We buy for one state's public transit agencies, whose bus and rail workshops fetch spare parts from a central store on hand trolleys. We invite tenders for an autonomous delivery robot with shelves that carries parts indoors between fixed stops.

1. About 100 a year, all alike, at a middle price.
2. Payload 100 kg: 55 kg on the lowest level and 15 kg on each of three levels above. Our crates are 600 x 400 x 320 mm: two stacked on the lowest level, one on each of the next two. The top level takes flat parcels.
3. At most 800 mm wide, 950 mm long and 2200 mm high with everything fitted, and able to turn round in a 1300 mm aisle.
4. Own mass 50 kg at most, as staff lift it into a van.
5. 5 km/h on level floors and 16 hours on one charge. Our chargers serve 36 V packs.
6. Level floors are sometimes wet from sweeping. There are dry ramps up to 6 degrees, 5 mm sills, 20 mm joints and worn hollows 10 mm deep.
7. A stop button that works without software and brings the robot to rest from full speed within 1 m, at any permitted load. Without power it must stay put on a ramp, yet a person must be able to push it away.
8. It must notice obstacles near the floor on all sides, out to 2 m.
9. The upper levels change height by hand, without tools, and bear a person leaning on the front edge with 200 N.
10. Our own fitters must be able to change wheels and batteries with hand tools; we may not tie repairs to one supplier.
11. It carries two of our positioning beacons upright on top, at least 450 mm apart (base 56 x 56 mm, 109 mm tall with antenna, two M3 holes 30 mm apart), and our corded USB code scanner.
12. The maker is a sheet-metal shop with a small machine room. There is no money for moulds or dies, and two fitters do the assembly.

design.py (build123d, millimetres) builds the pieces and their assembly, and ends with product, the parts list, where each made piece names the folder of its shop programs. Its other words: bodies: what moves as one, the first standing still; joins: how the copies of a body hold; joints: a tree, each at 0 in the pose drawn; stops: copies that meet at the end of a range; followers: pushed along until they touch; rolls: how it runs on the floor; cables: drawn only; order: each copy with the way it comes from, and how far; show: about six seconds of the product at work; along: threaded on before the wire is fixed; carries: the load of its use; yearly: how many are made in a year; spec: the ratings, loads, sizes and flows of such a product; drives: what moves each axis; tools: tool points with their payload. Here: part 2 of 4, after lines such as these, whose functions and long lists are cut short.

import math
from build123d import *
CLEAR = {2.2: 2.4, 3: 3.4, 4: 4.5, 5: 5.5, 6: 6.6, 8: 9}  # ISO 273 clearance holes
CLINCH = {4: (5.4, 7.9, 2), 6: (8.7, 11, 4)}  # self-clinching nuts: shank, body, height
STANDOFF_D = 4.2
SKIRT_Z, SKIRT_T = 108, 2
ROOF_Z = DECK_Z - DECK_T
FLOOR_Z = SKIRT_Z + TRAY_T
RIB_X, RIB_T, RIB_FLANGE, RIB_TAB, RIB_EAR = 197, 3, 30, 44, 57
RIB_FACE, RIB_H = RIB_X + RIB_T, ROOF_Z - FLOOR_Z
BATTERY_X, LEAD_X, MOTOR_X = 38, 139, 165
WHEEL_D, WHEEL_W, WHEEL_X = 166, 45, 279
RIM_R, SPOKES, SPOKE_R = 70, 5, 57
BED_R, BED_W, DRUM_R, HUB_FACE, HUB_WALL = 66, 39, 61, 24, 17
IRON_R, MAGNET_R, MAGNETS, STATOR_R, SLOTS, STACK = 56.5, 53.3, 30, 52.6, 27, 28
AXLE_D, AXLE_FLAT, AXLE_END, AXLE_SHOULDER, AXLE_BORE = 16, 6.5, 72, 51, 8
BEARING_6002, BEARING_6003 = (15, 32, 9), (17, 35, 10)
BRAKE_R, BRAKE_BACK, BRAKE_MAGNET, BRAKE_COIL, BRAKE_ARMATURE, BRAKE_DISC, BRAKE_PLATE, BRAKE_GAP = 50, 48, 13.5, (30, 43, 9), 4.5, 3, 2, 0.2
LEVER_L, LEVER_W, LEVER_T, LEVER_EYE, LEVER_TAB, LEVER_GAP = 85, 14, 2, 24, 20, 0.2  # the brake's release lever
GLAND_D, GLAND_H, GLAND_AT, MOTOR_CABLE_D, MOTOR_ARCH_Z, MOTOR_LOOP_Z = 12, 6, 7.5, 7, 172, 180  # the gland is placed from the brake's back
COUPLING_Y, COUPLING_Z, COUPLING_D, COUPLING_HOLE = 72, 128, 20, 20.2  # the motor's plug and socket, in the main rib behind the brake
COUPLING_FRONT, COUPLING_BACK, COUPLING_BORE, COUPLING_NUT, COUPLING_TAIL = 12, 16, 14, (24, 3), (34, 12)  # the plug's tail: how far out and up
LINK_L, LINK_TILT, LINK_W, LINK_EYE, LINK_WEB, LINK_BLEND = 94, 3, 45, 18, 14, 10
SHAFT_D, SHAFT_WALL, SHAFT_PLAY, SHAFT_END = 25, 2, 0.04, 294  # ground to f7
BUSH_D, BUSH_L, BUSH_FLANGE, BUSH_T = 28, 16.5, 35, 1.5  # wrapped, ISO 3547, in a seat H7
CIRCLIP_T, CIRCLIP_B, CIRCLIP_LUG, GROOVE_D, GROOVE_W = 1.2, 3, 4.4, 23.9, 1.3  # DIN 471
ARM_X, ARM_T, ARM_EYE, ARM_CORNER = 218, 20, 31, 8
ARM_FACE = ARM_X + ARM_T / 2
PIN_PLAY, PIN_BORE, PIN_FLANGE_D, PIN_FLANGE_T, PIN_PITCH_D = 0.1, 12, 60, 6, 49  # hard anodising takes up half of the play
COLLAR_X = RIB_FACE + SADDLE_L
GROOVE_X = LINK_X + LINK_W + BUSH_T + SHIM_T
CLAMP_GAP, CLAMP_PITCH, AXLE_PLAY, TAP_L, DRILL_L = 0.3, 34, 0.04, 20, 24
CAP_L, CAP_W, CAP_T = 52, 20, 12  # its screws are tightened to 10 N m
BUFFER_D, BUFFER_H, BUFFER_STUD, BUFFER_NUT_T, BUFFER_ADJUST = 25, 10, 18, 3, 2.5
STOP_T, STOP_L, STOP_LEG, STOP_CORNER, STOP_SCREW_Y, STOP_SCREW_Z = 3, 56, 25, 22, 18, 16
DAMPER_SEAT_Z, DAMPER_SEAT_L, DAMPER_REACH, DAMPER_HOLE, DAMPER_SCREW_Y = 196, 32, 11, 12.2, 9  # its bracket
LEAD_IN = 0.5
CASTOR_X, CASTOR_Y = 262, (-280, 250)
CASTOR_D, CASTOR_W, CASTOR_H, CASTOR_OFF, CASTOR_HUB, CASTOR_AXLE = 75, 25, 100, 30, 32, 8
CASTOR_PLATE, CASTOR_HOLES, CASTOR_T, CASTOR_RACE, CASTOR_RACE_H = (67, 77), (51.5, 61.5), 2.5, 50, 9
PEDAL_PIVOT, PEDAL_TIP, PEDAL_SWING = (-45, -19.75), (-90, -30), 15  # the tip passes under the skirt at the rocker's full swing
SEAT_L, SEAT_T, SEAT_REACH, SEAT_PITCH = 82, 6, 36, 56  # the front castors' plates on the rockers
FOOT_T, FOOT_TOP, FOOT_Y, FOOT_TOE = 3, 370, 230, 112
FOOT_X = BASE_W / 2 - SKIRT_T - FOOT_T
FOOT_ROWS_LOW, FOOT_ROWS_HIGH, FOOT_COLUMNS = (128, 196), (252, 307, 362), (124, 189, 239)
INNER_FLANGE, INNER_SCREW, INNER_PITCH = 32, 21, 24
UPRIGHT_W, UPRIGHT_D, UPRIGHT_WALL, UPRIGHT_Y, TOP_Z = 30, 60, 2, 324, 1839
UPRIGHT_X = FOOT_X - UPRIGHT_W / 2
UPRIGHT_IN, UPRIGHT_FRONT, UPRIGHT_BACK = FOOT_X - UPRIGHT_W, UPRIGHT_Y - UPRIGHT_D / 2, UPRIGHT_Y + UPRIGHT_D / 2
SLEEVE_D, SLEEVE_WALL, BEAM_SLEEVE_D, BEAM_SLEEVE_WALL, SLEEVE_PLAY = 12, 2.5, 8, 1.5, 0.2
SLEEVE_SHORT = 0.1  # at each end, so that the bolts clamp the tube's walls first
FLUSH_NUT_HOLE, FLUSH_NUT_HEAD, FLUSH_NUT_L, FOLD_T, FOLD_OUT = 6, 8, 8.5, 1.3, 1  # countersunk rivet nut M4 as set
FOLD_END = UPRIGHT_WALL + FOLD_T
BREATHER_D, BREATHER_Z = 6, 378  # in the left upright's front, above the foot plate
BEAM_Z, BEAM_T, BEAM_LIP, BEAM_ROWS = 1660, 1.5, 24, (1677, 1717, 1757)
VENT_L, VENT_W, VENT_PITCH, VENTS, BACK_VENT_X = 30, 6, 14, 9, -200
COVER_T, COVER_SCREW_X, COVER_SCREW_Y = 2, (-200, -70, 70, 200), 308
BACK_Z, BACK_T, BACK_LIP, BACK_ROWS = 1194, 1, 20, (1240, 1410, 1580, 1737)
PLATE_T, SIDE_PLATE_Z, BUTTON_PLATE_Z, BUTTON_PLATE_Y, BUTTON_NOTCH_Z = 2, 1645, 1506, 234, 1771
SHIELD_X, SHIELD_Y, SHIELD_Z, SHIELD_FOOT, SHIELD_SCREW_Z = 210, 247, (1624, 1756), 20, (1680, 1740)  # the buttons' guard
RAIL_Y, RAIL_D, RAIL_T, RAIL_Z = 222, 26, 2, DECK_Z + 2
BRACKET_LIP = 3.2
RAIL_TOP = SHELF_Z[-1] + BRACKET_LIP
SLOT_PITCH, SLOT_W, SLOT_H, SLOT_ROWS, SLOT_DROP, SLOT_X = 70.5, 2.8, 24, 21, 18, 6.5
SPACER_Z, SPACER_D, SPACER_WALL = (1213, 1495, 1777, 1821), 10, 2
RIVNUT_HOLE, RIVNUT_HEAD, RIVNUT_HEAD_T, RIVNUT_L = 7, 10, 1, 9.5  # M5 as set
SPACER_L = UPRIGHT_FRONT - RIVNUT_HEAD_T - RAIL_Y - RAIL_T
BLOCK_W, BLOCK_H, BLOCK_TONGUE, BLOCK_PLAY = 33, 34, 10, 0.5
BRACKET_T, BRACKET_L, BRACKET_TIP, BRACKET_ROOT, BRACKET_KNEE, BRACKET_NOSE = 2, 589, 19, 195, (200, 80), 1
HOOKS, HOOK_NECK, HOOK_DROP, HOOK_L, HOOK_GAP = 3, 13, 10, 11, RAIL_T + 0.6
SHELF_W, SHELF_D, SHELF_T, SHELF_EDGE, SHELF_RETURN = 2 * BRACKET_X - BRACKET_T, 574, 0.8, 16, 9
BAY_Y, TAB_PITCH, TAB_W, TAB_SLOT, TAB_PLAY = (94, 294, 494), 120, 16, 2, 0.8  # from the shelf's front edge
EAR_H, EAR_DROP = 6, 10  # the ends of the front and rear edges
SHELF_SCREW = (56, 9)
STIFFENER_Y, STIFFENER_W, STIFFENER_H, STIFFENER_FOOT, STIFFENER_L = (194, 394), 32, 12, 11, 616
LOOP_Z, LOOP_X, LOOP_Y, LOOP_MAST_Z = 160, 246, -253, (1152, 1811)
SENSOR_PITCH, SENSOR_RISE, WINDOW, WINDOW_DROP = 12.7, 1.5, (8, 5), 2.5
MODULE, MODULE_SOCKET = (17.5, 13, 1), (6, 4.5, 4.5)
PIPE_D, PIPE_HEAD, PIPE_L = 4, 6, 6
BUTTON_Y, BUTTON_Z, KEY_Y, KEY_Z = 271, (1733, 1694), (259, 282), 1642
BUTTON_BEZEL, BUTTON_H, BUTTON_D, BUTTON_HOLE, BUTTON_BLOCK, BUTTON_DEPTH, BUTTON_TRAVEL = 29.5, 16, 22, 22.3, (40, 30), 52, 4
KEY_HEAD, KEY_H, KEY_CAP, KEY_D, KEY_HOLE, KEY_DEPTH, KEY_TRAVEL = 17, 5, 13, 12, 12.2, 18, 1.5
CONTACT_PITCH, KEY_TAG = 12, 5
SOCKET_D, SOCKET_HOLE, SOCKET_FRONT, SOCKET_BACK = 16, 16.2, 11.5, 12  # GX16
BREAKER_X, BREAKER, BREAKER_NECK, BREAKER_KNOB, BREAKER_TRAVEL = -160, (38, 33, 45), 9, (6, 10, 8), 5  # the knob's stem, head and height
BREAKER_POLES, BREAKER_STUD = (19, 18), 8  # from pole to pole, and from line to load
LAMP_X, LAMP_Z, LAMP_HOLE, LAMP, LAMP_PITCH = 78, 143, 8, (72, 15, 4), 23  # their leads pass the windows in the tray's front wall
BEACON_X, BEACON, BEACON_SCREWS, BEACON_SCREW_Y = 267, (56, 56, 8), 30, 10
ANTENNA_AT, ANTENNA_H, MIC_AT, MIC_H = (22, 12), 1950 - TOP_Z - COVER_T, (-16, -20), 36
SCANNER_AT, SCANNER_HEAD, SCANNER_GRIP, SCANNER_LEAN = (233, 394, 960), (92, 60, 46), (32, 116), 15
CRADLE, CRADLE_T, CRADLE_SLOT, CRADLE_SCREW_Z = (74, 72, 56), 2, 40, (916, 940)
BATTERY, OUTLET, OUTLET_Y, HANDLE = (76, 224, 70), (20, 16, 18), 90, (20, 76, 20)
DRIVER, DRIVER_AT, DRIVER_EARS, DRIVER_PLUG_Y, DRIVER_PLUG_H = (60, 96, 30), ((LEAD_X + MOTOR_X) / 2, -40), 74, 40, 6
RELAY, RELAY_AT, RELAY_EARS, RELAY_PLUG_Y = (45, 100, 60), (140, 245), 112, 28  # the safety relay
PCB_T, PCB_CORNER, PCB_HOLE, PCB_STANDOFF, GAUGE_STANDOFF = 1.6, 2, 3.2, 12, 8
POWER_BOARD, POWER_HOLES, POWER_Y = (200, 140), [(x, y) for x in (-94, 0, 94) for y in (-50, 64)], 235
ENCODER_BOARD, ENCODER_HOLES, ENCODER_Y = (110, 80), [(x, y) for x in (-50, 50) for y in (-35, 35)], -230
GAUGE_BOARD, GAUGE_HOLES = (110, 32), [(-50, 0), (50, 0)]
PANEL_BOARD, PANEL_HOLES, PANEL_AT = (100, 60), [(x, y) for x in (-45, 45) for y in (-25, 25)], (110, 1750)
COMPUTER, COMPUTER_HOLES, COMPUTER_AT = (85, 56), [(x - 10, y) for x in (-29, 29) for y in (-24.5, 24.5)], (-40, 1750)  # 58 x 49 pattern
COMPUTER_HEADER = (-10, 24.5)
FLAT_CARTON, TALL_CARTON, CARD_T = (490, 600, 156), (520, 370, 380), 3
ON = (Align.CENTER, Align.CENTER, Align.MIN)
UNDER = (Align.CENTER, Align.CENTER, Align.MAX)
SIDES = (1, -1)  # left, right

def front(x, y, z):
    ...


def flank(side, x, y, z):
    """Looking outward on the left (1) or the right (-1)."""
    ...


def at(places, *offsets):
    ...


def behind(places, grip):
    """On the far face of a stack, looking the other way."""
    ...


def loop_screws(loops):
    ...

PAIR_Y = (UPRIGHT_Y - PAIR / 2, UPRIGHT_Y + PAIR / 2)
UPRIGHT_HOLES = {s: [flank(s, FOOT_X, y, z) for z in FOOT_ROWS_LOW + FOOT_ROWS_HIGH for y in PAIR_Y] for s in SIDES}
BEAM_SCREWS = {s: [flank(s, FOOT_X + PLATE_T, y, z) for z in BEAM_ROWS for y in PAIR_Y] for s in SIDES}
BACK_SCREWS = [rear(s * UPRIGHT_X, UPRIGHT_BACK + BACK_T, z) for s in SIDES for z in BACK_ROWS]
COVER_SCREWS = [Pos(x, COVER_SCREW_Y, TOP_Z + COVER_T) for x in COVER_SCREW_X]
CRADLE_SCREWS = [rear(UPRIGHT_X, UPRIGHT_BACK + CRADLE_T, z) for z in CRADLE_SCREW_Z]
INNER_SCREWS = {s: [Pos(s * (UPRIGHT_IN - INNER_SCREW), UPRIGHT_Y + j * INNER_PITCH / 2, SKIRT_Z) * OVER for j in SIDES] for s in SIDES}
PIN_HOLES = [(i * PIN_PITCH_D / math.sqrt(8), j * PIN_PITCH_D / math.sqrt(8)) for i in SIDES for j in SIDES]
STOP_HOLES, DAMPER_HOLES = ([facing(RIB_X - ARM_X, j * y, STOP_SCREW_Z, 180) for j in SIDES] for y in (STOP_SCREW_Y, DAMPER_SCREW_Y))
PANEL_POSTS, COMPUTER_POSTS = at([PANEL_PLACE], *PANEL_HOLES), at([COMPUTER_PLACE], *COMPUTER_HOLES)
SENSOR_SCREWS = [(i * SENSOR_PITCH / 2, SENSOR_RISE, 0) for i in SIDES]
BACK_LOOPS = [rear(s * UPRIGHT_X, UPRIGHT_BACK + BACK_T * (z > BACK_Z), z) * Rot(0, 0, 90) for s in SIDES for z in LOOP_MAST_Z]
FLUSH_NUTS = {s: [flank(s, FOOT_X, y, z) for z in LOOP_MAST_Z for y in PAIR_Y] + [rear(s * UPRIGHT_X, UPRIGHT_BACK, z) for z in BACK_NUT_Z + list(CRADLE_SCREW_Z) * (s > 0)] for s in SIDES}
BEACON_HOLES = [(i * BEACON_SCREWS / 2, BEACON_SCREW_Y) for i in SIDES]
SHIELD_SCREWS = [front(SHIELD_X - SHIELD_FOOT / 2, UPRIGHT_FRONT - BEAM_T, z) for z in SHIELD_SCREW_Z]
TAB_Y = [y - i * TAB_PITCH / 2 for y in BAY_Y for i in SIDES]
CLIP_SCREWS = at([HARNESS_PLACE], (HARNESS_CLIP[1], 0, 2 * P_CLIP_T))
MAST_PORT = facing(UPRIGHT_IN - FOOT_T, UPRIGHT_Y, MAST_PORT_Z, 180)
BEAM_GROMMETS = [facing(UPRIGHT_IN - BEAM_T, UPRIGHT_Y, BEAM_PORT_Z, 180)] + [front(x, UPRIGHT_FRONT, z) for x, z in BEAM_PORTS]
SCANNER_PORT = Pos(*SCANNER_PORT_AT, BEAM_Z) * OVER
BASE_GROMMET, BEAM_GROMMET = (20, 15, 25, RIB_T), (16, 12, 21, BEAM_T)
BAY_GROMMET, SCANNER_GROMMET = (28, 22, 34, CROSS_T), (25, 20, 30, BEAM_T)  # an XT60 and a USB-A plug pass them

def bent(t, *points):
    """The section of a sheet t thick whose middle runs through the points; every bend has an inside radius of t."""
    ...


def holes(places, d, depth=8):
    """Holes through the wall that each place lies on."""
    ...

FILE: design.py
def make_rocker_pin():
    """Drawn from the flange's seat on the arm. The collar keeps the link clear of the screws' heads."""
    with BuildPart() as pin:
        with Locations((0, 0, -ARM_T)):
            Cylinder((SHAFT_D - PIN_PLAY) / 2, ARM_T + SHAFT_END - ARM_FACE, align=ON)
        chamfer(pin.edges().filter_by(GeomType.CIRCLE), LEAD_IN)
        Cylinder(PIN_FLANGE_D / 2, PIN_FLANGE_T, align=ON)
        Cylinder(BUSH_FLANGE / 2, COLLAR_X - ARM_FACE, align=ON)
        Hole(PIN_BORE / 2)
        with Locations(*PIN_HOLES):
            Hole(CLEAR[6] / 2)
        with Locations((0, 0, GROOVE_X - ARM_FACE)):
            add(make_ring(SHAFT_D, GROOVE_D, GROOVE_W), mode=Mode.SUBTRACT)
    return pin.part


def make_rocker_link():
    """It takes the rocker's thrust and keeps it upright and in line; the weight passes it by."""
    with BuildPart() as link:
        with BuildSketch() as outline:
            Rectangle(LINK_L, LINK_WEB)
            with GridLocations(LINK_L, 0, 2, 1):
                Circle(LINK_EYE)
            fillet(outline.vertices().filter_by(lambda corner: abs(abs(corner.Y) - LINK_WEB / 2) < 0.01), LINK_BLEND)
            with GridLocations(LINK_L, 0, 2, 1):
                Circle(BUSH_D / 2, mode=Mode.SUBTRACT)
        extrude(amount=LINK_W)
        chamfer(link.edges().filter_by(GeomType.CIRCLE).filter_by(lambda edge: abs(edge.radius - BUSH_D / 2) < 0.01), BUSH_T)
    return link.part


def make_cross_shaft():
    with BuildPart() as shaft:
        Cylinder((SHAFT_D - SHAFT_PLAY) / 2, 2 * SHAFT_END)
        chamfer(shaft.edges().filter_by(GeomType.CIRCLE), LEAD_IN)
        Hole(SHAFT_D / 2 - SHAFT_WALL)
        with Locations((0, 0, GROOVE_X), (0, 0, -GROOVE_X - GROOVE_W)):
            add(make_ring(SHAFT_D, GROOVE_D, GROOVE_W), mode=Mode.SUBTRACT)
    return shaft.part


def make_rocker_plate():
    """Drawn from the front castor's swivel axis; its inner edge lies under the arm."""
    inner = ARM_X - CASTOR_X
    with BuildPart() as plate:
        with BuildSketch():
            with Locations((inner - ARM_T / 2, 0)):
                RectangleRounded(SEAT_REACH - inner + ARM_T / 2, SEAT_L, 6, align=(Align.MIN, Align.CENTER))
            with GridLocations(*CASTOR_HOLES, 2, 2):
                Circle(CLEAR[8] / 2, mode=Mode.SUBTRACT)
            with Locations(*[(inner, j * SEAT_PITCH / 2) for j in SIDES]):
                Circle(CLEAR[8] / 2, mode=Mode.SUBTRACT)
        extrude(amount=SEAT_T)
    return plate.part


def make_stop_bracket():
    """Drawn from the buffer's seat. Its flange is round, to leave the motor's lead room."""
    t, leg = STOP_T, RIB_FACE - ARM_X + STOP_T / 2
    with BuildPart() as bracket:
        extrude(Plane.XZ * bent(t, (leg, STOP_LEG), (leg, t / 2), (BUFFER_D / 2, t / 2)), STOP_L / 2, both=True)
        fillet(bracket.edges().filter_by(Axis.Z).group_by(Axis.X)[-1], STOP_CORNER)
        Hole(CLEAR[6] / 2)
        add(holes(STOP_HOLES, CLINCH[6][0]), mode=Mode.SUBTRACT)
    return bracket.part


def make_damper_bracket():
    """Drawn from the seat of the damper's lower nut."""
    t, leg = STOP_T, RIB_FACE - ARM_X + STOP_T / 2
    with BuildPart() as bracket:
        extrude(Plane.XZ * bent(t, (leg, STOP_LEG), (leg, t / 2), (DAMPER_REACH, t / 2)), DAMPER_SEAT_L / 2, both=True)
        fillet(bracket.edges().filter_by(Axis.Z).group_by(Axis.X)[-1], DAMPER_REACH)
        Hole(DAMPER_HOLE / 2)
        add(holes(DAMPER_HOLES, CLINCH[4][0]), mode=Mode.SUBTRACT)
    return bracket.part


def make_axle_cap():
    with BuildPart() as cap:
        Box(CAP_W, CAP_L, CAP_T, align=ON)
        with GridLocations(0, CLAMP_PITCH, 1, 2):
            Hole(CLEAR[8] / 2)
    return cap.part


def make_ring(outside, inside, height):
    with BuildPart() as ring:
        with BuildSketch():
            Circle(outside / 2)
            Circle(inside / 2, mode=Mode.SUBTRACT)
        extrude(amount=height)
    return ring.part


# ---------------------------------------------------------------- frame
def make_foot_plate():
    """Inside the skirt; it rises through the deck and takes upright and rail. It serves both sides."""
    with BuildPart() as plate:
        with BuildSketch(Plane.YZ) as outline:
            low, high = SKIRT_Z, ROOF_Z - 1
            Polygon((FOOT_TOE, low), (UPRIGHT_BACK, low), (UPRIGHT_BACK, FOOT_TOP), (FOOT_Y, FOOT_TOP), (FOOT_Y, high), (FOOT_TOE, high), align=None)
            fillet(outline.vertices(), 1)
            with Locations(*[(y, z) for y in PAIR_Y for z in FOOT_ROWS_LOW + FOOT_ROWS_HIGH], *[(FOOT_COLUMNS[-1], z) for z in FOOT_ROWS_HIGH], *[(y, FOOT_ROWS_LOW[0]) for y in FOOT_COLUMNS]):
                Circle(CLEAR[6] / 2, mode=Mode.SUBTRACT)
            with Locations(*[(y, FOOT_ROWS_LOW[1]) for y in FOOT_COLUMNS]):
                Circle(CLINCH[6][0] / 2, mode=Mode.SUBTRACT)
            with Locations(*[(y, LOOP_Z) for y in PAIR_Y]):
                Circle(CLINCH[4][0] / 2, mode=Mode.SUBTRACT)
        extrude(amount=FOOT_T / 2, both=True)
    return plate.part


def make_inner_foot():
    t = FOOT_T
    with BuildPart() as foot:
        extrude(Plane.XZ * bent(t, (-INNER_FLANGE, t / 2), (-t / 2, t / 2), (-t / 2, FOOT_TOP + 2 - FLOOR_Z)), UPRIGHT_D / 2, both=True)
        home = Pos(-UPRIGHT_IN, -UPRIGHT_Y, -FLOOR_Z)
        add(holes([home * place for place in at(UPRIGHT_HOLES[1], (0, 0, -UPRIGHT_W)) + INNER_SCREWS[1]], CLINCH[6][0]), mode=Mode.SUBTRACT)
        add(holes([home * MAST_PORT], BASE_GROMMET[0]), mode=Mode.SUBTRACT)
    return foot.part

def upright_holes(side):
    """Each hole of an upright: its place on the tube's face and its diameter. Those of the flush rivet nuts are countersunk."""
    def inner(places):
        return behind(places, UPRIGHT_W)

    beam = at(BEAM_SCREWS[side], (0, 0, -PLATE_T))
    rows = [(UPRIGHT_HOLES[side] + inner(UPRIGHT_HOLES[side]), SLEEVE_D + SLEEVE_PLAY), (beam + inner(beam), BEAM_SLEEVE_D + SLEEVE_PLAY),
            (FLUSH_NUTS[side], FLUSH_NUT_HOLE), ([flank(side, FOOT_X, y, LOOP_Z) for y in PAIR_Y], math.ceil(CLINCH[4][1] + 1)),  # room for the foot plate's nuts
            ([front(side * UPRIGHT_X, UPRIGHT_FRONT, z) for z in SPACER_Z], RIVNUT_HOLE)]
    if side > 0:  # the harness runs in the left one
        rows += [(at([MAST_PORT], (0, 0, -FOOT_T)), BASE_GROMMET[2]), (at(BEAM_GROMMETS[:1], (0, 0, -BEAM_T)), BEAM_GROMMET[2]),
                 ([front(UPRIGHT_X, UPRIGHT_FRONT, BREATHER_Z)], BREATHER_D)]
    return [(Pos(-side * UPRIGHT_X, -UPRIGHT_Y, -FLOOR_Z) * place, d) for places, d in rows for place in places]


def make_upright(side):
    with BuildPart() as upright:
        with BuildSketch():
            Rectangle(UPRIGHT_W, UPRIGHT_D)
            Rectangle(UPRIGHT_W - 2 * UPRIGHT_WALL, UPRIGHT_D - 2 * UPRIGHT_WALL, mode=Mode.SUBTRACT)
        extrude(amount=TOP_Z - FLOOR_Z)
        add([hole for place, d in upright_holes(side) for hole in holes([place], d, 2 * UPRIGHT_WALL)], mode=Mode.SUBTRACT)
        with Locations(*[place for place, d in upright_holes(side) if d == FLUSH_NUT_HOLE]):
            CounterSinkHole(FLUSH_NUT_HOLE / 2, FLUSH_NUT_HEAD / 2, UPRIGHT_WALL, 90)
    return upright.part


def make_left_upright():
    return make_upright(1)


def make_right_upright():
    return make_upright(-1)


def make_crush_sleeve():
    return make_ring(SLEEVE_D, SLEEVE_D - 2 * SLEEVE_WALL, UPRIGHT_W - 2 * SLEEVE_SHORT)


def make_beam_sleeve():
    return make_ring(BEAM_SLEEVE_D, BEAM_SLEEVE_D - 2 * BEAM_SLEEVE_WALL, UPRIGHT_W - 2 * SLEEVE_SHORT)


def make_rail_sleeve():
    return make_ring(SLEEVE_D, SLEEVE_D - 2 * SLEEVE_WALL, UPRIGHT_W - 2 * RAIL_T)


def make_rail_spacer():
    return make_ring(SPACER_D, SPACER_D - 2 * SPACER_WALL, SPACER_L)


def make_top_beam():
    """A pan that opens to the rear and holds the computer and the panel board."""
    t, height = BEAM_T, TOP_Z - BEAM_Z
    home = Pos(0, -UPRIGHT_FRONT, -BEAM_Z)
    with BuildPart() as beam:
        extrude(Plane.YZ * bent(t, (UPRIGHT_D, t / 2), (t / 2, t / 2), (t / 2, height - t / 2), (BEAM_LIP, height - t / 2)), UPRIGHT_IN - 3 * t, both=True)
        end, margin = UPRIGHT_IN - t / 2, 4 * t
        extrude(Plane.XY.offset(margin) * bent(t, (-end, UPRIGHT_D), (-end, t / 2), (end, t / 2), (end, UPRIGHT_D)), height - 2 * margin, dir=(0, 0, 1))
        with BuildSketch():  # vents under the computer
            with Locations((COMPUTER_AT[0], UPRIGHT_D / 2)), GridLocations(VENT_PITCH, 0, VENTS, 1):
                SlotOverall(VENT_L, VENT_W, rotation=90)
        extrude(amount=t, mode=Mode.SUBTRACT)
        nuts = at(BEAM_SCREWS[1] + BEAM_SCREWS[-1], (0, 0, -PLATE_T - UPRIGHT_W))
        add(holes([home * place for place in nuts + COVER_SCREWS + SHIELD_SCREWS + CLIP_SCREWS], CLINCH[4][0]), mode=Mode.SUBTRACT)
        add(holes([home * place for place in PANEL_POSTS + COMPUTER_POSTS], STANDOFF_D, GAUGE_STANDOFF), mode=Mode.SUBTRACT)
        add(holes([home * place for place in BEAM_GROMMETS], BEAM_GROMMET[0]) + holes([home * SCANNER_PORT], SCANNER_GROMMET[0]), mode=Mode.SUBTRACT)
    return beam.part


def make_beam_cover():
    with BuildPart() as cover:
        with BuildSketch():
            RectangleRounded(2 * (FOOT_X + PLATE_T), UPRIGHT_D + 2 * BACK_T, 2)
            with Locations(*[(x, COVER_SCREW_Y - UPRIGHT_Y) for x in COVER_SCREW_X]):
                Circle(CLEAR[4] / 2, mode=Mode.SUBTRACT)
            with GridLocations(2 * BEACON_X, 0, 2, 1):
                with Locations((0, BEACON_SCREW_Y)):
                    Circle(5, mode=Mode.SUBTRACT)  # for the beacon's plug
                with Locations(*BEACON_HOLES):
                    Circle(CLEAR[3] / 2, mode=Mode.SUBTRACT)
        extrude(amount=COVER_T)
    return cover.part


def make_back_panel():
    t = BACK_T
    home = Pos(0, -UPRIGHT_BACK, -BACK_Z)
    with BuildPart() as panel:
        with Locations((0, t / 2, 0)):
            Box(2 * FOOT_X, t, TOP_Z - BACK_Z, align=ON)
        extrude(Plane.YZ * bent(t, (t - BACK_LIP, -1.5 * t), (t / 2, -1.5 * t), (t / 2, BACK_LIP)), UPRIGHT_IN - 2, both=True)  # stiffening lip
        add(holes([home * place for place in BACK_SCREWS + loop_screws(BACK_LOOPS[1::2])], CLEAR[4]), mode=Mode.SUBTRACT)
        with BuildSketch(Plane.XZ):  # vents over the beam's empty end, where rain meets no board
            with Locations((BACK_VENT_X, TOP_Z - BACK_Z - VENT_L)), GridLocations(VENT_PITCH, 0, VENTS, 1):
                SlotOverall(VENT_L, VENT_W, rotation=90)
        extrude(amount=-t, mode=Mode.SUBTRACT)
    return panel.part


def plate_holes():
    with BuildSketch() as pattern:
        with Locations(*[(y, z) for y in PAIR_Y for z in (*BEAM_ROWS, LOOP_MAST_Z[1])]):
            Circle(CLEAR[4] / 2)
    return pattern.sketch


def make_button_plate():
    with BuildPart() as plate:
        with BuildSketch(Plane.YZ) as outline:
            notch = (RAIL_Y + RAIL_D, UPRIGHT_FRONT)
            Polygon((BUTTON_PLATE_Y, BUTTON_PLATE_Z), (UPRIGHT_BACK, BUTTON_PLATE_Z), (UPRIGHT_BACK, TOP_Z), (notch[1], TOP_Z),
                    (notch[1], BUTTON_NOTCH_Z), (notch[0], BUTTON_NOTCH_Z), (notch[0], TOP_Z), (BUTTON_PLATE_Y, TOP_Z), align=None)
            fillet(outline.vertices(), 2)
            add(plate_holes(), mode=Mode.SUBTRACT)
            with Locations(*[(BUTTON_Y, z) for z in BUTTON_Z]):
                Circle(BUTTON_HOLE / 2, mode=Mode.SUBTRACT)  # IEC 60947-5-1, 22 mm
            with Locations(*[(y, KEY_Z) for y in KEY_Y]):
                Circle(KEY_HOLE / 2, mode=Mode.SUBTRACT)
        extrude(amount=PLATE_T)
    return plate.part


def make_button_guard():
    """Keeps the middle shelf's cargo off the buttons' contact blocks and leads."""
    t = BEAM_T
    foot, wall, face = UPRIGHT_FRONT - t / 2, SHIELD_X + t / 2, SHIELD_Y + t / 2
    with BuildPart() as guard:
        extrude(Plane.XY.offset(SHIELD_Z[0]) * bent(t, (SHIELD_X - SHIELD_FOOT, foot), (wall, foot), (wall, face), (UPRIGHT_IN - 1, face)), SHIELD_Z[1] - SHIELD_Z[0], dir=(0, 0, 1))
        add(holes(SHIELD_SCREWS, CLEAR[4]), mode=Mode.SUBTRACT)
    return guard.part


def make_side_plate():
    with BuildPart() as plate:
        with BuildSketch(Plane.YZ):
            with Locations((UPRIGHT_Y, (SIDE_PLATE_Z + TOP_Z) / 2)):
                RectangleRounded(UPRIGHT_D, TOP_Z - SIDE_PLATE_Z, 2)
            add(plate_holes(), mode=Mode.SUBTRACT)
        extrude(amount=-PLATE_T)
    return plate.part


def make_scanner_cradle():
    """A fork that the scanner's head rests on; the turned-up tips keep it in."""
    (width, reach, leg), t = CRADLE, CRADLE_T
    with BuildPart() as cradle:
        arm = FOOT_X - SCANNER_AT[0] + width / 2
        extrude(Plane.YZ.offset(-arm) * bent(t, (t / 2, -leg), (t / 2, -t / 2), (reach + t / 2, -t / 2), (reach + t / 2, 14)), width, dir=(1, 0, 0))
        with Locations((0, 0, -leg)):
            Box(arm, t, leg - 4 * t, align=(Align.MAX, Align.MIN, Align.MIN))
        with BuildSketch():
            with Locations((SCANNER_AT[0] - FOOT_X, SCANNER_AT[1] - UPRIGHT_BACK + reach / 2)):
                SlotOverall(reach + CRADLE_SLOT, CRADLE_SLOT, rotation=90)
        extrude(amount=leg, both=True, mode=Mode.SUBTRACT)
        add(holes([Pos(-FOOT_X, -UPRIGHT_BACK, -SCANNER_AT[2]) * place for place in CRADLE_SCREWS], CLEAR[4]), mode=Mode.SUBTRACT)
    return cradle.part


# ---------------------------------------------------------------- shelving
def make_shelf_rail():
    t, half, length = RAIL_T, (UPRIGHT_W - RAIL_T) / 2, RAIL_TOP - RAIL_Z
    with BuildPart() as rail:
        extrude(bent(t, (-half, RAIL_D), (-half, t / 2), (half, t / 2), (half, RAIL_D)), length, dir=(0, 0, 1))
        with BuildSketch(Plane.XZ):
            with Locations(*[(i * SLOT_X, length - SLOT_DROP - k * SLOT_PITCH) for i in SIDES for k in range(SLOT_ROWS)]):
                Rectangle(SLOT_W, SLOT_H, align=(Align.CENTER, Align.MIN))
            with Locations(*[(0, z - RAIL_Z) for z in SPACER_Z]):
                Circle(CLEAR[5] / 2)
        extrude(amount=-t, mode=Mode.SUBTRACT)
        with BuildSketch(Plane.YZ):
            with Locations(*[(FOOT_COLUMNS[-1] - RAIL_Y, z - RAIL_Z) for z in FOOT_ROWS_HIGH]):
                Circle(CLEAR[6] / 2)
        extrude(amount=UPRIGHT_W, both=True, mode=Mode.SUBTRACT)
    return rail.part


def make_rail_block():
    """Keeps the rail's head square to the upright."""
    gap = UPRIGHT_FRONT - RAIL_Y - RAIL_D - BLOCK_PLAY
    with BuildPart() as block:
        with BuildSketch():
            with Locations(((BLOCK_W - UPRIGHT_W) / 2, 0)):
                RectangleRounded(BLOCK_W, BLOCK_H, 3)
        extrude(amount=gap)
        with BuildSketch(Plane.XY.offset(gap)):
            RectangleRounded(UPRIGHT_W - 2 * (RAIL_T + BLOCK_PLAY), BLOCK_H, 3)  # tongue in the rail
        extrude(amount=BLOCK_TONGUE)
        Hole(SPACER_D / 2 + BLOCK_PLAY)
        Cone(RIVNUT_HEAD / 2 + 2, SPACER_D / 2, 4, align=ON, mode=Mode.SUBTRACT)  # room for the rivet nut's head
    return block.part


def make_shelf_bracket():
    """Drawn from its top rear corner. Three hooks hang in the rail, and the heel bears on it."""
    knee, tip = (-BRACKET_KNEE[0], -BRACKET_KNEE[1]), (-BRACKET_L, -BRACKET_TIP)
    with BuildPart() as bracket:
        with BuildSketch(Plane.YZ) as outline:
            with BuildLine():
                Polyline((0, -BRACKET_ROOT), (0, 0), (-BRACKET_L, 0), tip)
                slope = Line(tip, knee)
                TangentArc(knee, (0, -BRACKET_ROOT), tangent=slope % 1)
            make_face()
            fillet(outline.vertices().group_by(Axis.X)[0], 2)
            for seat in [-SLOT_DROP - k * SLOT_PITCH for k in range(HOOKS)]:
                Polygon((0, seat), (HOOK_GAP, seat), (HOOK_GAP, seat - HOOK_DROP + 2), (HOOK_GAP + 1, seat - HOOK_DROP), (HOOK_L, seat - HOOK_DROP),
                        (HOOK_L, seat + HOOK_NECK - 3), (HOOK_L - 3, seat + HOOK_NECK), (0, seat + HOOK_NECK), align=None)
            with Locations((BRACKET_NOSE - BRACKET_L, -BRACKET_LIP)):  # the shelf's front edge
                with Locations(*[(y, -SHELF_T) for y in TAB_Y]):
                    Rectangle(TAB_W + TAB_PLAY, TAB_SLOT, align=(Align.CENTER, Align.MIN), mode=Mode.SUBTRACT)
                with Locations((0, -EAR_DROP), (SHELF_D - SHELF_T / 2, -EAR_DROP)):
                    Rectangle(TAB_SLOT + TAB_PLAY, EAR_H + TAB_PLAY, align=(Align.CENTER, Align.MIN), mode=Mode.SUBTRACT)
                with Locations((SHELF_SCREW[0], -SHELF_SCREW[1])):
                    Circle(CLEAR[3] / 2, mode=Mode.SUBTRACT)
        extrude(amount=BRACKET_T / 2, both=True)
    return bracket.part


def make_shelf():
    """Drawn from the middle of its front edge. Its tabs lie in the brackets' slots, and ears carry the front and rear edges."""
    t, flat = SHELF_T, SHELF_W / 2 - 2 * SHELF_T
    z, low, back = -t / 2, t / 2 - SHELF_EDGE, SHELF_D - t / 2
    with BuildPart() as shelf:
        extrude(Plane.YZ * bent(t, (SHELF_RETURN, low), (t / 2, low), (t / 2, z), (back, z), (back, low), (SHELF_D - SHELF_RETURN, low)), flat, both=True)
        side = (SHELF_W - t) / 2
        for near, far in zip(TAB_Y, TAB_Y[1:]):  # a flange from each tab to the next
            extrude(Plane.XZ.offset(-(near + far) / 2) * bent(t, (-side, 1 - SHELF_EDGE), (-side, z), (side, z), (side, 1 - SHELF_EDGE)), (far - near - TAB_W) / 2 - 2 * t, both=True)
        with Locations((0, t / 2, -EAR_DROP), (0, back, -EAR_DROP)):
            Box(SHELF_W + 2 * BRACKET_T, t, EAR_H, align=ON)
        with BuildSketch():
            with Locations(*[(0, y) for y in TAB_Y]):
                RectangleRounded(SHELF_W + 2 * BRACKET_T, TAB_W, 1)
        extrude(amount=-t)
        with BuildSketch(Plane.YZ):
            with Locations((SHELF_SCREW[0], -SHELF_SCREW[1])):
                Circle(CLEAR[3] / 2)
        extrude(amount=SHELF_W, both=True, mode=Mode.SUBTRACT)
    return shelf.part


def make_shelf_stiffener():
    t, half = SHELF_T, STIFFENER_W / 2
    left = [(-half - STIFFENER_FOOT, -t / 2), (-half, -t / 2), (-half, t / 2 - STIFFENER_H)]
    with BuildPart() as stiffener:
        extrude(Plane.YZ * bent(t, *left, *[(-y, z) for y, z in reversed(left)]), STIFFENER_L / 2, both=True)
    return stiffener.part


# ---------------------------------------------------------------- circuit boards
def make_board(size, mounts):
    with BuildPart() as board:
        with BuildSketch():
            RectangleRounded(*size, PCB_CORNER)
            with Locations(*mounts):
                Circle(PCB_HOLE / 2, mode=Mode.SUBTRACT)
        extrude(amount=PCB_T)
    return board.part


def make_power_board():
    return make_board(POWER_BOARD, POWER_HOLES)


def make_encoder_board():
    return make_board(ENCODER_BOARD, ENCODER_HOLES)


def make_gauge_board():
    return make_board(GAUGE_BOARD, GAUGE_HOLES)


def make_panel_board():
    return make_board(PANEL_BOARD, PANEL_HOLES)


# ---------------------------------------------------------------- bought: hub motor (z runs outward along the axle, +x is down)
def make_turned(*profile):
    with BuildPart() as part:
        with BuildSketch(Plane.XZ):
            Polygon(*profile, align=None)
        revolve(axis=Axis.Z)
    return part.part


def make_tyre():
    with BuildPart() as tyre:
        with BuildSketch(Plane.XZ) as section:
            with Locations(((WHEEL_D / 2 + RIM_R) / 2, 0)):
                Rectangle(WHEEL_D / 2 - RIM_R, WHEEL_W)
            fillet(section.vertices().group_by(Axis.X)[-1], 10)
            with Locations(((BED_R + RIM_R) / 2, 0)):
                Rectangle(RIM_R - BED_R, BED_W)
            with Locations((WHEEL_D / 2, -6), (WHEEL_D / 2, 6)):
                Circle(1.2, mode=Mode.SUBTRACT)
        revolve(axis=Axis.Z)
    return tyre.part


def make_motor_shell():
    bed, seat, width = BED_W / 2, BEARING_6002[1] / 2, BEARING_6002[2]
    with BuildPart() as shell:
        add(make_turned((0, HUB_FACE), (SPOKE_R + 2, HUB_FACE), (RIM_R - 2, HUB_FACE - 1), (RIM_R, bed + 1.5), (RIM_R, bed), (BED_R, bed), (BED_R, -bed), (RIM_R, -bed),
                        (RIM_R, -bed - 2), (DRUM_R, -bed - 2), (DRUM_R, HUB_WALL), (seat + 5, HUB_WALL), (seat + 5, HUB_WALL - width), (seat, HUB_WALL - width),
                        (seat, HUB_WALL), (seat - 3, HUB_WALL), (seat - 3, HUB_WALL + 1), (0, HUB_WALL + 1)))
        with BuildSketch(Plane.XY.offset(HUB_FACE)):  # a sunk star leaves five spokes
            Circle(SPOKE_R)
            with PolarLocations(0, SPOKES, start_angle=180):
                with Locations((17, 0)):
                    Circle(4.5, mode=Mode.SUBTRACT)
                Polygon((16, -4.4), (SPOKE_R + 3, -18), (SPOKE_R + 3, 18), (16, 4.4), align=None, mode=Mode.SUBTRACT)
        extrude(amount=-4, mode=Mode.SUBTRACT)
    return shell.part


def make_motor_cover():
    seat, face = BEARING_6003[1] / 2, -BED_W / 2 - 2
    inner = 1 - HUB_FACE + BEARING_6003[2]
    with BuildPart() as cover:
        add(make_turned((seat - 3, -HUB_FACE), (RIM_R - 2, -HUB_FACE), (RIM_R - 2, face), (DRUM_R, face), (DRUM_R, face + 3), (DRUM_R - 3, face + 3), (DRUM_R - 3, face),
                        (seat + 4, face), (seat + 4, inner), (seat, inner), (seat, 1 - HUB_FACE), (seat - 3, 1 - HUB_FACE)))
        with BuildSketch(Plane.XY.offset(-HUB_FACE)):  # six flush screws
            with PolarLocations(DRUM_R + 2.5, 6):
                Circle(3.6)
                Circle(3.2, mode=Mode.SUBTRACT)
                RegularPolygon(1.4, 6)
        extrude(amount=1, mode=Mode.SUBTRACT)
    return cover.part


def make_motor_magnets():
    with BuildPart() as rotor:
        with BuildSketch():
            Circle(DRUM_R)
            Circle(IRON_R, mode=Mode.SUBTRACT)
            with PolarLocations(MAGNET_R, MAGNETS):
                Rectangle(IRON_R - MAGNET_R + 1, 10, align=(Align.MIN, Align.CENTER))
        extrude(amount=STACK / 2 + 1, both=True)
    return rotor.part


def make_motor_stator():
    with BuildPart() as stator:
        with BuildSketch():
            Circle(STATOR_R)
            Circle(STATOR_R - 2.5, mode=Mode.SUBTRACT)
            with PolarLocations(STATOR_R, SLOTS, start_angle=180 / SLOTS):
                Rectangle(8, 2, mode=Mode.SUBTRACT)
            with PolarLocations(STATOR_R - 10, SLOTS):
                Rectangle(17, 4)
            Circle(STATOR_R - 17)
            Circle(STATOR_R - 23, mode=Mode.SUBTRACT)
        extrude(amount=STACK / 2, both=True)
        Cylinder(STATOR_R - 20, 8)
        Hole(BEARING_6003[0] / 2 + 1.5)
    return stator.part


def make_motor_winding():
    with BuildPart() as winding:
        with PolarLocations(STATOR_R - 9.5, SLOTS):
            Box(12, 7.8, STACK + 4)
            Box(13, 4, STACK, mode=Mode.SUBTRACT)
        with Locations((0, 0, -STACK / 2 - 2)):
            add(make_ring(2 * STATOR_R - 26, 2 * STATOR_R - 32, 1.5))  # star point
    return winding.part


def make_motor_sensor_board():
    """Three Hall sensors at its rim and the encoder's read head."""
    with BuildPart() as board:
        with BuildSketch(Plane.XY.offset(-STACK / 2 - 2)):
            Circle(STATOR_R - 3)
            Circle(STATOR_R / 2 - 2, mode=Mode.SUBTRACT)
            Polygon((0, 0), (STATOR_R, -STATOR_R), (STATOR_R, STATOR_R), align=None, mode=Mode.INTERSECT)
        extrude(amount=-PCB_T)
        with Locations((0, 0, -STACK / 2 - 2 - PCB_T)):
            with PolarLocations(STATOR_R - 6, 3, start_angle=-8, angular_range=24):
                Box(3, 4, 1.2, align=UNDER)
            with Locations((STATOR_R / 2 + 3, 0)):
                Box(5, 5, 1, align=UNDER)
    return board.part


def make_motor_axle():
    large, small, collar = BEARING_6003[0] / 2, BEARING_6002[0] / 2, BEARING_6003[0] / 2 + 1.5
    low, high = 1 - HUB_FACE + BEARING_6003[2], HUB_WALL - BEARING_6002[2]
    with BuildPart() as axle:
        add(make_turned((AXLE_BORE / 2, -AXLE_END), (AXLE_D / 2 - LEAD_IN, -AXLE_END), (AXLE_D / 2, LEAD_IN - AXLE_END), (AXLE_D / 2, -AXLE_SHOULDER), (large, -AXLE_SHOULDER),
                        (large, low), (collar, low), (collar, high), (small, high), (small, HUB_WALL), (0, HUB_WALL), (0, -5), (AXLE_BORE / 2, -5)))
        with Locations((AXLE_FLAT, 0, -AXLE_SHOULDER)):
            Box(AXLE_D, AXLE_D, AXLE_END, align=(Align.MIN, Align.CENTER, Align.MAX), mode=Mode.SUBTRACT)
        with Locations(Location((0, 0, -8.5), (0, 90, 0))):
            Cylinder(3.2, AXLE_D, align=ON, mode=Mode.SUBTRACT)  # the wires' way to the stator
    return axle.part


def brake_layers():
    """Along the axle: the magnet's back and face, and the far faces of armature, disc and pressure plate. It is drawn shut."""
    face = BRAKE_MAGNET - BRAKE_BACK
    armature = face + BRAKE_GAP + BRAKE_ARMATURE
    return -BRAKE_BACK, face, armature, armature + BRAKE_DISC, armature + BRAKE_DISC + BRAKE_PLATE


def make_brake_body():
    """Keyed on the axle. Its springs, not drawn, press the armature on the disc until the coil pulls it off"""
    (back, face, _, disc, plate), (inner, outer, depth), bore = brake_layers(), BRAKE_COIL, BEARING_6003[0] / 2
    with BuildPart() as body:
        add(make_turned((bore, back), (BRAKE_R, back), (BRAKE_R, plate), (inner - 4, plate), (inner - 4, disc), (BRAKE_R - 3, disc), (BRAKE_R - 3, face),
                        (outer, face), (outer, face - depth), (inner, face - depth), (inner, face), (bore, face)))
        with Locations(Location((2 - BRAKE_R, 0, back + GLAND_AT), (0, -90, 0))):
            Cylinder(GLAND_D / 2, GLAND_H + 2, align=ON)  # the cable's gland
    return body.part


def make_brake_coil():
    inner, outer, depth = BRAKE_COIL
    return make_ring(2 * outer, 2 * inner, depth - 0.5)


def make_brake_armature():
    return make_ring(2 * (BRAKE_R - 3), 2 * (BRAKE_COIL[0] - 4), BRAKE_ARMATURE)


def make_brake_disc():
    """Lined on both faces; its hub is driven by the motor's cover."""
    _, _, armature, disc, _ = brake_layers()
    bore = BEARING_6003[1] / 2 - 3
    return make_turned((bore, armature), (BRAKE_R - 4, armature), (BRAKE_R - 4, disc), (bore + 4, disc), (bore + 4, -HUB_FACE), (bore, -HUB_FACE))


def make_brake_lever():
    """Turned up, its cam pulls the armature off and latches, and its switch keeps the drives off. Cam and switch are not drawn"""
    t = LEVER_T
    with BuildPart() as lever:
        Cylinder(LEVER_EYE, t, align=ON)
        extrude(Plane.XZ * bent(t, (0, t / 2), (LEVER_L - t / 2, t / 2), (LEVER_L - t / 2, LEVER_TAB)), LEVER_W / 2, both=True)
        fillet(lever.edges().filter_by(Axis.X).group_by(Axis.Z)[-1], LEVER_W / 3)
        Hole(BEARING_6003[0] / 2 + 0.1)
    return lever.part


def make_motor_socket():
    """Drawn from the rib's outer face."""
    with BuildPart() as socket:
        Cylinder(COUPLING_D / 2, COUPLING_FRONT, align=ON)
        Cylinder(COUPLING_D / 2, COUPLING_BACK, align=UNDER)
        with Locations((0, 0, -RIB_T)):
            Cylinder(COUPLING_D / 2 + 3, 3, align=UNDER)
        Cylinder(COUPLING_BORE / 2, COUPLING_FRONT, align=ON, mode=Mode.SUBTRACT)
        with Locations((0, COUPLING_BORE / 2)):
            Box(2, 2, COUPLING_FRONT, align=ON)  # key
    return socket.part


def make_motor_plug():
    """Drawn as it sits on the socket. Its ring turns on the body"""
    (out, up), start = COUPLING_TAIL, COUPLING_NUT[1] + 0.5
    with BuildPart() as plug:
        with Locations((0, 0, start)):
            add(make_ring(COUPLING_D + 5, COUPLING_D, COUPLING_FRONT - start))
            Cylinder(COUPLING_BORE / 2 - 0.1, COUPLING_FRONT - start, align=ON)
            with Locations((0, COUPLING_BORE / 2)):
                Box(2.2, 2.2, COUPLING_FRONT - start, align=ON, mode=Mode.SUBTRACT)
        with Locations((0, 0, COUPLING_FRONT)):
            Cylinder(COUPLING_D / 2 + 2.5, 2, align=ON)
            Cylinder(COUPLING_D / 2 - 1, out + GLAND_D / 2 + 2 - COUPLING_FRONT, align=ON)
        fillet(plug.edges().sort_by(Axis.Z)[-1], 1.5)
        with Locations(Location((0, 0, out), (-90, 0, 0))):
            Cylinder(GLAND_D / 2, up, align=ON)
    return plug.part


def make_bearing_ring(bearing, inner):
    bore, outside, width = bearing
    race = bore + 0.32 * (outside - bore)
    return make_ring(race, bore, width) if inner else make_ring(outside, race + 0.1, width)


# ---------------------------------------------------------------- bought: castor (the plate's top at z = 0, the wheel trails at -x)
CASTOR_AXLE_AT = (-CASTOR_OFF, 0, CASTOR_D / 2 - CASTOR_H)


def make_castor_plate():
    floor = 2 * CASTOR_T + CASTOR_RACE_H
    with BuildPart() as plate:
        with BuildSketch():
            RectangleRounded(*CASTOR_PLATE, 6)
            with GridLocations(*CASTOR_HOLES, 2, 2):
                Circle(8.2 / 2, mode=Mode.SUBTRACT)
        extrude(amount=-CASTOR_T)
        with Locations((0, 0, -CASTOR_T)):
            Cone(0.46 * CASTOR_RACE, 0.36 * CASTOR_RACE, 0.5 * CASTOR_RACE_H, align=UNDER)  # upper ball race
        Cylinder(CASTOR_AXLE / 2 + 1, floor + 0.1, align=UNDER)  # king pin, riveted under the fork
        with Locations((0, 0, -floor - 0.1)):
            Cone(5, 7.5, 2.4, align=UNDER)
    return plate.part


def make_castor_fork():
    top, width = -CASTOR_T - CASTOR_RACE_H, CASTOR_HUB + 2 * CASTOR_T
    with BuildPart() as fork:
        with BuildSketch(Plane.YZ):  # a crown and two legs
            with Locations((0, top - CASTOR_H)):
                RectangleRounded(width, 2 * CASTOR_H, 6)
                RectangleRounded(CASTOR_HUB, 2 * (CASTOR_H - CASTOR_T), 3.5, mode=Mode.SUBTRACT)
        extrude(amount=CASTOR_D, both=True)
        with BuildSketch(Plane.XZ):
            with BuildLine():
                x, z = CASTOR_AXLE_AT[0], CASTOR_AXLE_AT[2]
                Polyline((x - 10, z), (x - 12, top - 16), (PEDAL_PIVOT[0] - 5, top - 12), (PEDAL_PIVOT[0] - 5, top - 4), (-CASTOR_RACE / 2, top), (CASTOR_RACE / 2 + 6, top), (CASTOR_RACE / 2 + 6, top - 14))
                RadiusArc((CASTOR_RACE / 2 + 6, top - 14), (x + 4, z - 9), 110)
                RadiusArc((x + 4, z - 9), (x - 10, z), 10)
            make_face()
        extrude(amount=width, both=True, mode=Mode.INTERSECT)
        with Locations((-CASTOR_RACE / 2 - CASTOR_D, 0, top)):  # the crown is open above the pedal
            Box(2 * CASTOR_D, CASTOR_HUB, 6 * CASTOR_T, mode=Mode.SUBTRACT)
        with Locations((0, 0, top)):
            Cone(CASTOR_RACE / 2, 0.46 * CASTOR_RACE, 0.5 * CASTOR_RACE_H - 0.05, align=ON)  # lower ball race
            Cylinder(CASTOR_AXLE / 2 + 1.1, 3 * CASTOR_RACE_H, mode=Mode.SUBTRACT)
        with BuildSketch(Plane(CASTOR_AXLE_AT, (1, 0, 0), (0, 1, 0)).offset(width / 2), Plane(CASTOR_AXLE_AT, (1, 0, 0), (0, -1, 0)).offset(width / 2)):
            RegularPolygon(6.5, 6, major_radius=False)  # bolt head and nut
        extrude(amount=5)
        with Locations(Location(CASTOR_AXLE_AT, (90, 0, 0))):
            Cylinder(CASTOR_AXLE / 2, width + 12)
        with Locations(Location((PEDAL_PIVOT[0], 0, PEDAL_PIVOT[1]), (90, 0, 0))):
            Cylinder(2.5, width + 2)  # the pedal's rivet
    return fork.part

def make_castor_wheel():
    with BuildPart() as wheel:
        with Locations(Location(CASTOR_AXLE_AT, (90, 0, 0))):
            Cylinder(CASTOR_D / 2, CASTOR_W)
        fillet(wheel.edges().filter_by(GeomType.CIRCLE), 5)
        with Locations(Location(CASTOR_AXLE_AT, (90, 0, 0))):
            with Locations((0, 0, CASTOR_W / 2), (0, 0, -CASTOR_W / 2)):
                Cylinder(0.39 * CASTOR_D, 1.5, mode=Mode.SUBTRACT)  # the rim lies in from the tread
                Cylinder(0.26 * CASTOR_D, 10, mode=Mode.SUBTRACT)
            Cylinder(9, CASTOR_HUB - 0.4)
            Hole(CASTOR_AXLE / 2 + 0.1)
    return wheel.part


def make_castor_pedal():
    (x, z), width = PEDAL_PIVOT, CASTOR_HUB - 0.8
    with BuildPart() as pedal:
        with BuildSketch(Plane.XZ):
            with Locations(PEDAL_PIVOT):
                Circle(4)
            Polygon((x, z + 4), (x - 28, z - 5), (PEDAL_TIP[0], PEDAL_TIP[1] + 7), (PEDAL_TIP[0] - 1, PEDAL_TIP[1] + 5), (x - 28, z - 7.5), (x, z - 2), align=None)
            with Locations(PEDAL_PIVOT):
                Circle(2.6, mode=Mode.SUBTRACT)
        extrude(amount=width / 2, both=True)
    return pedal.part


# ---------------------------------------------------------------- bought: electrics
def make_battery():
    with BuildPart() as pack:
        Box(*BATTERY, align=ON)
        fillet(pack.edges(), 4)
        with Locations((0, OUTLET_Y, BATTERY[2])):
            Box(*OUTLET, align=ON)  # the leads' strain relief
        reach, top = HANDLE[1] / 2, BATTERY[2] + HANDLE[2]
        extrude(Plane.YZ * bent(1.5, (-reach, BATTERY[2] - 2), (10 - reach, top), (reach - 10, top), (reach, BATTERY[2] - 2)), HANDLE[0] / 2, both=True)  # webbing handle
    return pack.part


def make_motor_controller():
    width, length, height = DRIVER
    with BuildPart() as controller:
        with BuildSketch():
            RectangleRounded(DRIVER_EARS + 14, length, 3)
            with Locations(*[(i * DRIVER_EARS / 2, -i * length / 3) for i in SIDES]):
                Circle(CLEAR[4] / 2, mode=Mode.SUBTRACT)
        extrude(amount=3)
        Box(width, length, height, align=ON)
        with Locations((0, 0, height)), GridLocations(7, 0, 7, 1):
            Box(4, length - 36, 6, align=UNDER, mode=Mode.SUBTRACT)  # fins
        with Locations((0, DRIVER_PLUG_Y, height)), GridLocations(MOTOR_X - LEAD_X, 0, 2, 1):
            Box(18, 12, DRIVER_PLUG_H, align=ON)  # keyed sockets for supply and motor
        with Locations((0, -DRIVER_PLUG_Y, height)):
            Box(40, 8, DRIVER_PLUG_H, align=ON)  # and for the signals, the stop and torque-off inputs and the brake
    return controller.part


def make_safety_relay():
    with BuildPart() as relay:
        with BuildSketch():
            RectangleRounded(RELAY[0], RELAY_EARS + 12, 3)
            with GridLocations(0, RELAY_EARS, 1, 2):
                Circle(CLEAR[4] / 2, mode=Mode.SUBTRACT)
        extrude(amount=3)
        Box(*RELAY, align=ON)
        chamfer(relay.edges().filter_by(Axis.X).group_by(Axis.Z)[-1], 4)
        with Locations((0, RELAY_PLUG_Y, RELAY[2])):
            Box(RELAY[0] - 4, 14, DRIVER_PLUG_H, align=ON)  # keyed terminal block
    return relay.part


def make_computer():
    with BuildPart() as computer:
        with BuildSketch():
            RectangleRounded(*COMPUTER, 3)
            with Locations(*COMPUTER_HOLES):
                Circle(2.7 / 2, mode=Mode.SUBTRACT)
        extrude(amount=PCB_T)
        with Locations((0, 0, PCB_T)):
            with Locations((COMPUTER[0] / 2 - 7, 0)), GridLocations(0, 18, 1, 3):
                Box(18, 14.5, 15, align=ON)  # USB and network sockets
            with Locations(COMPUTER_HEADER):
                Box(50, 5, 8.5, align=ON)  # 40-pin header
            with Locations((-12, 2)):
                Box(16, 16, 3, align=ON)
                with GridLocations(3.7, 0, 5, 1):
                    Box(1.2, 16, 10, align=ON)  # processor with its heat sink
        with Locations((-COMPUTER[0] / 2 + 5, 0)):
            Box(15, 11, 1.5, align=UNDER)  # micro-SD card
    return computer.part


def make_range_sensor():
    with BuildPart() as module:
        with Locations((0, -WINDOW_DROP)):
            Box(*MODULE, align=UNDER)
            Box(4.9, 2.5, 1.5, align=ON)  # VL53L1X
            with Locations((0, 0, -MODULE[2])):
                Box(*MODULE_SOCKET, align=UNDER)
        with Locations(*SENSOR_SCREWS):
            Hole(CLEAR[2.2] / 2)
    return module.part


def make_light_pipe():
    with BuildPart() as pipe:
        Cylinder(PIPE_HEAD / 2, 1.5, align=ON)
        fillet(pipe.edges().sort_by(Axis.Z)[-1], 1.2)
        Cylinder(PIPE_D / 2 - 0.05, SKIRT_T, align=UNDER)
        with Locations((0, 0, -SKIRT_T)):
            Cone(PIPE_D / 2 - 0.4, PIPE_D / 2 + 0.3, PIPE_L - SKIRT_T, align=UNDER)  # barb
        Box(1.4, PIPE_HEAD, PIPE_L, align=UNDER, mode=Mode.SUBTRACT)
    return pipe.part


def make_button_head():
    with BuildPart() as head:
        Cylinder(BUTTON_BEZEL / 2, BUTTON_H, align=ON)
        chamfer(head.edges().sort_by(Axis.Z)[-1], 1.5)
        Cylinder(BUTTON_D / 2, 14, align=UNDER)
        with Locations((0, 0, BUTTON_H)):
            Cylinder(BUTTON_D / 2 + 0.6, 8 + BUTTON_TRAVEL, align=UNDER, mode=Mode.SUBTRACT)
    return head.part


def make_button_cap():
    with BuildPart() as cap:
        with Locations((0, 0, BUTTON_H + 1)):
            Cylinder(BUTTON_D / 2 + 0.5, 9, align=UNDER)
        fillet(cap.edges().sort_by(Axis.Z)[-1], 1)
    return cap.part


def make_button_block():
    with BuildPart() as block:
        with BuildSketch(Plane.XY.offset(-PLATE_T)):
            RectangleRounded(*BUTTON_BLOCK, 3)
        extrude(amount=-16)
        with Locations((0, 0, -PLATE_T - 16)), GridLocations(0, CONTACT_PITCH, 1, 2):
            Box(BUTTON_BLOCK[0] - 2, 10, BUTTON_DEPTH - PLATE_T - 16, align=UNDER)  # each with an NO and an NC contact
        Cylinder(BUTTON_D / 2, 15, align=UNDER, mode=Mode.SUBTRACT)
    return block.part


def make_key_body():
    with BuildPart() as body:
        Cylinder(KEY_HEAD / 2, KEY_H, align=ON)
        chamfer(body.edges().sort_by(Axis.Z)[-1], 1)
        Cylinder(KEY_D / 2, 12, align=UNDER)
        Cylinder(KEY_D / 2 - 1, KEY_DEPTH, align=UNDER)
        with Locations((0, 0, -KEY_DEPTH)), GridLocations(5, 0, 2, 1):
            Box(0.5, 2.2, KEY_TAG, align=UNDER)
        with Locations((0, 0, KEY_H)):
            Cylinder(KEY_CAP / 2 + 0.1, 2.5 + KEY_TRAVEL, align=UNDER, mode=Mode.SUBTRACT)
    return body.part


def make_key_cap():
    with BuildPart() as cap:
        with Locations((0, 0, KEY_H - 2.5)):
            Cylinder(KEY_CAP / 2, 6, align=ON)
        fillet(cap.edges().sort_by(Axis.Z)[-1], 2)
    return cap.part


def make_breaker_body():
    with BuildPart() as body:
        Box(*BREAKER, align=UNDER)
        fillet(body.edges().filter_by(Axis.Z), 2)
        Cylinder(KEY_D / 2, BREAKER_NECK, align=ON)
        with Locations((0, 0, -BREAKER[2])), GridLocations(*BREAKER_POLES, 2, 2):
            Box(8, 5, BREAKER_STUD, align=UNDER)  # shrouded tabs
        with Locations((0, 0, BREAKER_NECK)):
            Cylinder(BREAKER_KNOB[0] / 2 + 0.1, BREAKER_NECK + 2 * BREAKER_TRAVEL, align=UNDER, mode=Mode.SUBTRACT)
    return body.part


def make_breaker_knob():
    """Drawn pushed in, which is on."""
    stem, head, height = BREAKER_KNOB
    with BuildPart() as knob:
        with Locations((0, 0, BREAKER_NECK)):
            Cylinder(head / 2, height, align=ON)
            fillet(knob.edges().sort_by(Axis.Z)[-1], 1.5)
            Cylinder(stem / 2, BREAKER_NECK + 2 * BREAKER_TRAVEL - 1, align=UNDER)
    return knob.part


def make_charge_socket():
    with BuildPart() as socket:
        Cylinder(SOCKET_D / 2, SOCKET_FRONT, align=ON)
        Cylinder(SOCKET_D / 2 + 1.5, 2.5, align=UNDER)
        Cylinder(SOCKET_D / 2, SOCKET_BACK - 4.5, align=UNDER)
        with Locations((0, 0, 1)):
            Cylinder(6.6, SOCKET_FRONT, align=ON, mode=Mode.SUBTRACT)
        with Locations((0, 0, -SOCKET_BACK)), PolarLocations(3.8, 3):
            Cylinder(1, SOCKET_BACK + SOCKET_FRONT - 2, align=ON)
    return socket.part


def make_lamp():
    with BuildPart() as lamp:
        with BuildSketch():
            RectangleRounded(*LAMP[:2], 4)
        extrude(amount=LAMP[2])
        with GridLocations(LAMP_PITCH, 0, 3, 1):
            Cylinder(6.5, LAMP[2] + 4, align=ON)
        fillet(lamp.edges().group_by(Axis.Z)[-1], 3)
    return lamp.part


def make_beacon():
    """Four leaning ultrasonic transducers and an upright one."""
    with BuildPart() as beacon:
        with BuildSketch():
            RectangleRounded(*BEACON[:2], 5)
        extrude(amount=BEACON[2])
        with Locations((0, 0, BEACON[2])):
            Cylinder(8, 12, align=ON)
            with PolarLocations(13, 4), Locations(Location((0, 0, 1), (0, 55, 0))):
                Cylinder(8, 11, align=ON)
        with Locations(*BEACON_HOLES):
            Cylinder(3 / 2, 6, align=ON, mode=Mode.SUBTRACT)  # M3
    return beacon.part


def make_antenna():
    height = ANTENNA_H - BEACON[2]
    return make_turned((0, 0), (4.5, 0), (4.5, 20), (4, 22), (2.8, height - 1), (1.8, height), (0, height))


def make_microphone():
    with BuildPart() as microphone:
        Cylinder(1.5, MIC_H - BEACON[2], align=ON)
        with Locations((0, 0, MIC_H - BEACON[2])):
            Cylinder(4.5, 8)
        fillet(microphone.edges().group_by(Axis.Z)[-1], 2)
    return microphone.part


def make_scanner():
    with BuildPart() as scanner:
        Box(*SCANNER_HEAD, align=ON)
        fillet(scanner.edges(), 10)
        with Locations(Location((0, 0, 10), (0, SCANNER_LEAN, 0))):
            Cylinder(SCANNER_GRIP[0] / 2, SCANNER_GRIP[1], align=UNDER)
        fillet(scanner.edges().filter_by(GeomType.CIRCLE).sort_by(Axis.Z)[0], 8)
        with Locations((-SCANNER_HEAD[0] / 2, 0, SCANNER_HEAD[2] / 2)):
            Box(6, 38, 22, mode=Mode.SUBTRACT)  # window
    return scanner.part


def make_carton(size):
    with BuildPart() as carton:
        Box(*size, align=ON)
        fillet(carton.edges(), CARD_T)
        with Locations((0, 0, CARD_T)):
            Box(*[side - 2 * CARD_T for side in size], align=ON, mode=Mode.SUBTRACT)
    return carton.part


# ---------------------------------------------------------------- bought: fasteners and small parts
def make_pan_screw(d, length, head, height, washer=0):
    """Cross-recessed pan head; with a captive washer, z = 0 lies under the washer."""
    with BuildPart() as screw:
        with Locations((0, 0, washer)):
            Cylinder(head / 2 - washer / 4, height, align=ON)
            fillet(screw.edges().sort_by(Axis.Z)[-1], height / 2)
            Cylinder(d / 2, length, align=UNDER)
        if washer:
            Cylinder(head / 2, washer, align=ON)
        with Locations((0, 0, washer + height)), PolarLocations(0, 2, angular_range=180):
            Box(0.5 * head, 0.1 * head, height, mode=Mode.SUBTRACT)
    return screw.part


def make_cap_screw(d, length, head, key):
    with BuildPart() as screw:
        Cylinder(head / 2, d, align=ON)
        chamfer(screw.edges().sort_by(Axis.Z)[-1], d / 10)
        Cylinder(d / 2, length, align=UNDER)
        with BuildSketch(Plane.XY.offset(d)):
            RegularPolygon(key / 2, 6, major_radius=False)
        extrude(amount=-0.55 * d, mode=Mode.SUBTRACT)
    return screw.part


def make_hex_bolt(d, length, flats, height):
    with BuildPart() as bolt:
        with BuildSketch():
            RegularPolygon(flats / 2, 6, major_radius=False)
        extrude(amount=height)
        Cylinder(d / 2, length, align=UNDER)
    return bolt.part


def make_nut(d, flats, height, collar=0):
    with BuildPart() as nut:
        with BuildSketch():
            RegularPolygon(flats / 2, 6, major_radius=False, rotation=90)
        extrude(amount=height)
        if collar:
            Cylinder(0.45 * flats, height + collar, align=ON)
        Hole(d / 2)
    return nut.part


def make_clinch_nut(d):
    shank, body, height = CLINCH[d]
    return make_turned((d / 2, -0.9), (shank / 2, -0.9), (shank / 2, 0), (body / 2, 0), (body / 2, height), (d / 2, height))


def folded_neck(body):
    """Where a blind rivet nut bulges out behind the upright's wall when it is set."""
    return (body, -FOLD_END), (body + FOLD_OUT, -FOLD_END), (body + FOLD_OUT, -UPRIGHT_WALL), (body, -UPRIGHT_WALL)


def make_rivet_nut():
    body, head = RIVNUT_HOLE / 2, RIVNUT_HEAD / 2
    return make_turned((2.5, -RIVNUT_L), (body, -RIVNUT_L), *folded_neck(body), (body, 0), (head, 0), (head, RIVNUT_HEAD_T), (2.8, RIVNUT_HEAD_T), (2.8, -FOLD_END), (2.5, -FOLD_END))


def make_flush_rivet_nut():
    body, head = FLUSH_NUT_HOLE / 2, FLUSH_NUT_HEAD / 2
    return make_turned((2, -FLUSH_NUT_L), (body, -FLUSH_NUT_L), *folded_neck(body), (body, body - head), (head, 0), (2.35, 0), (2.35, -FOLD_END), (2, -FOLD_END))
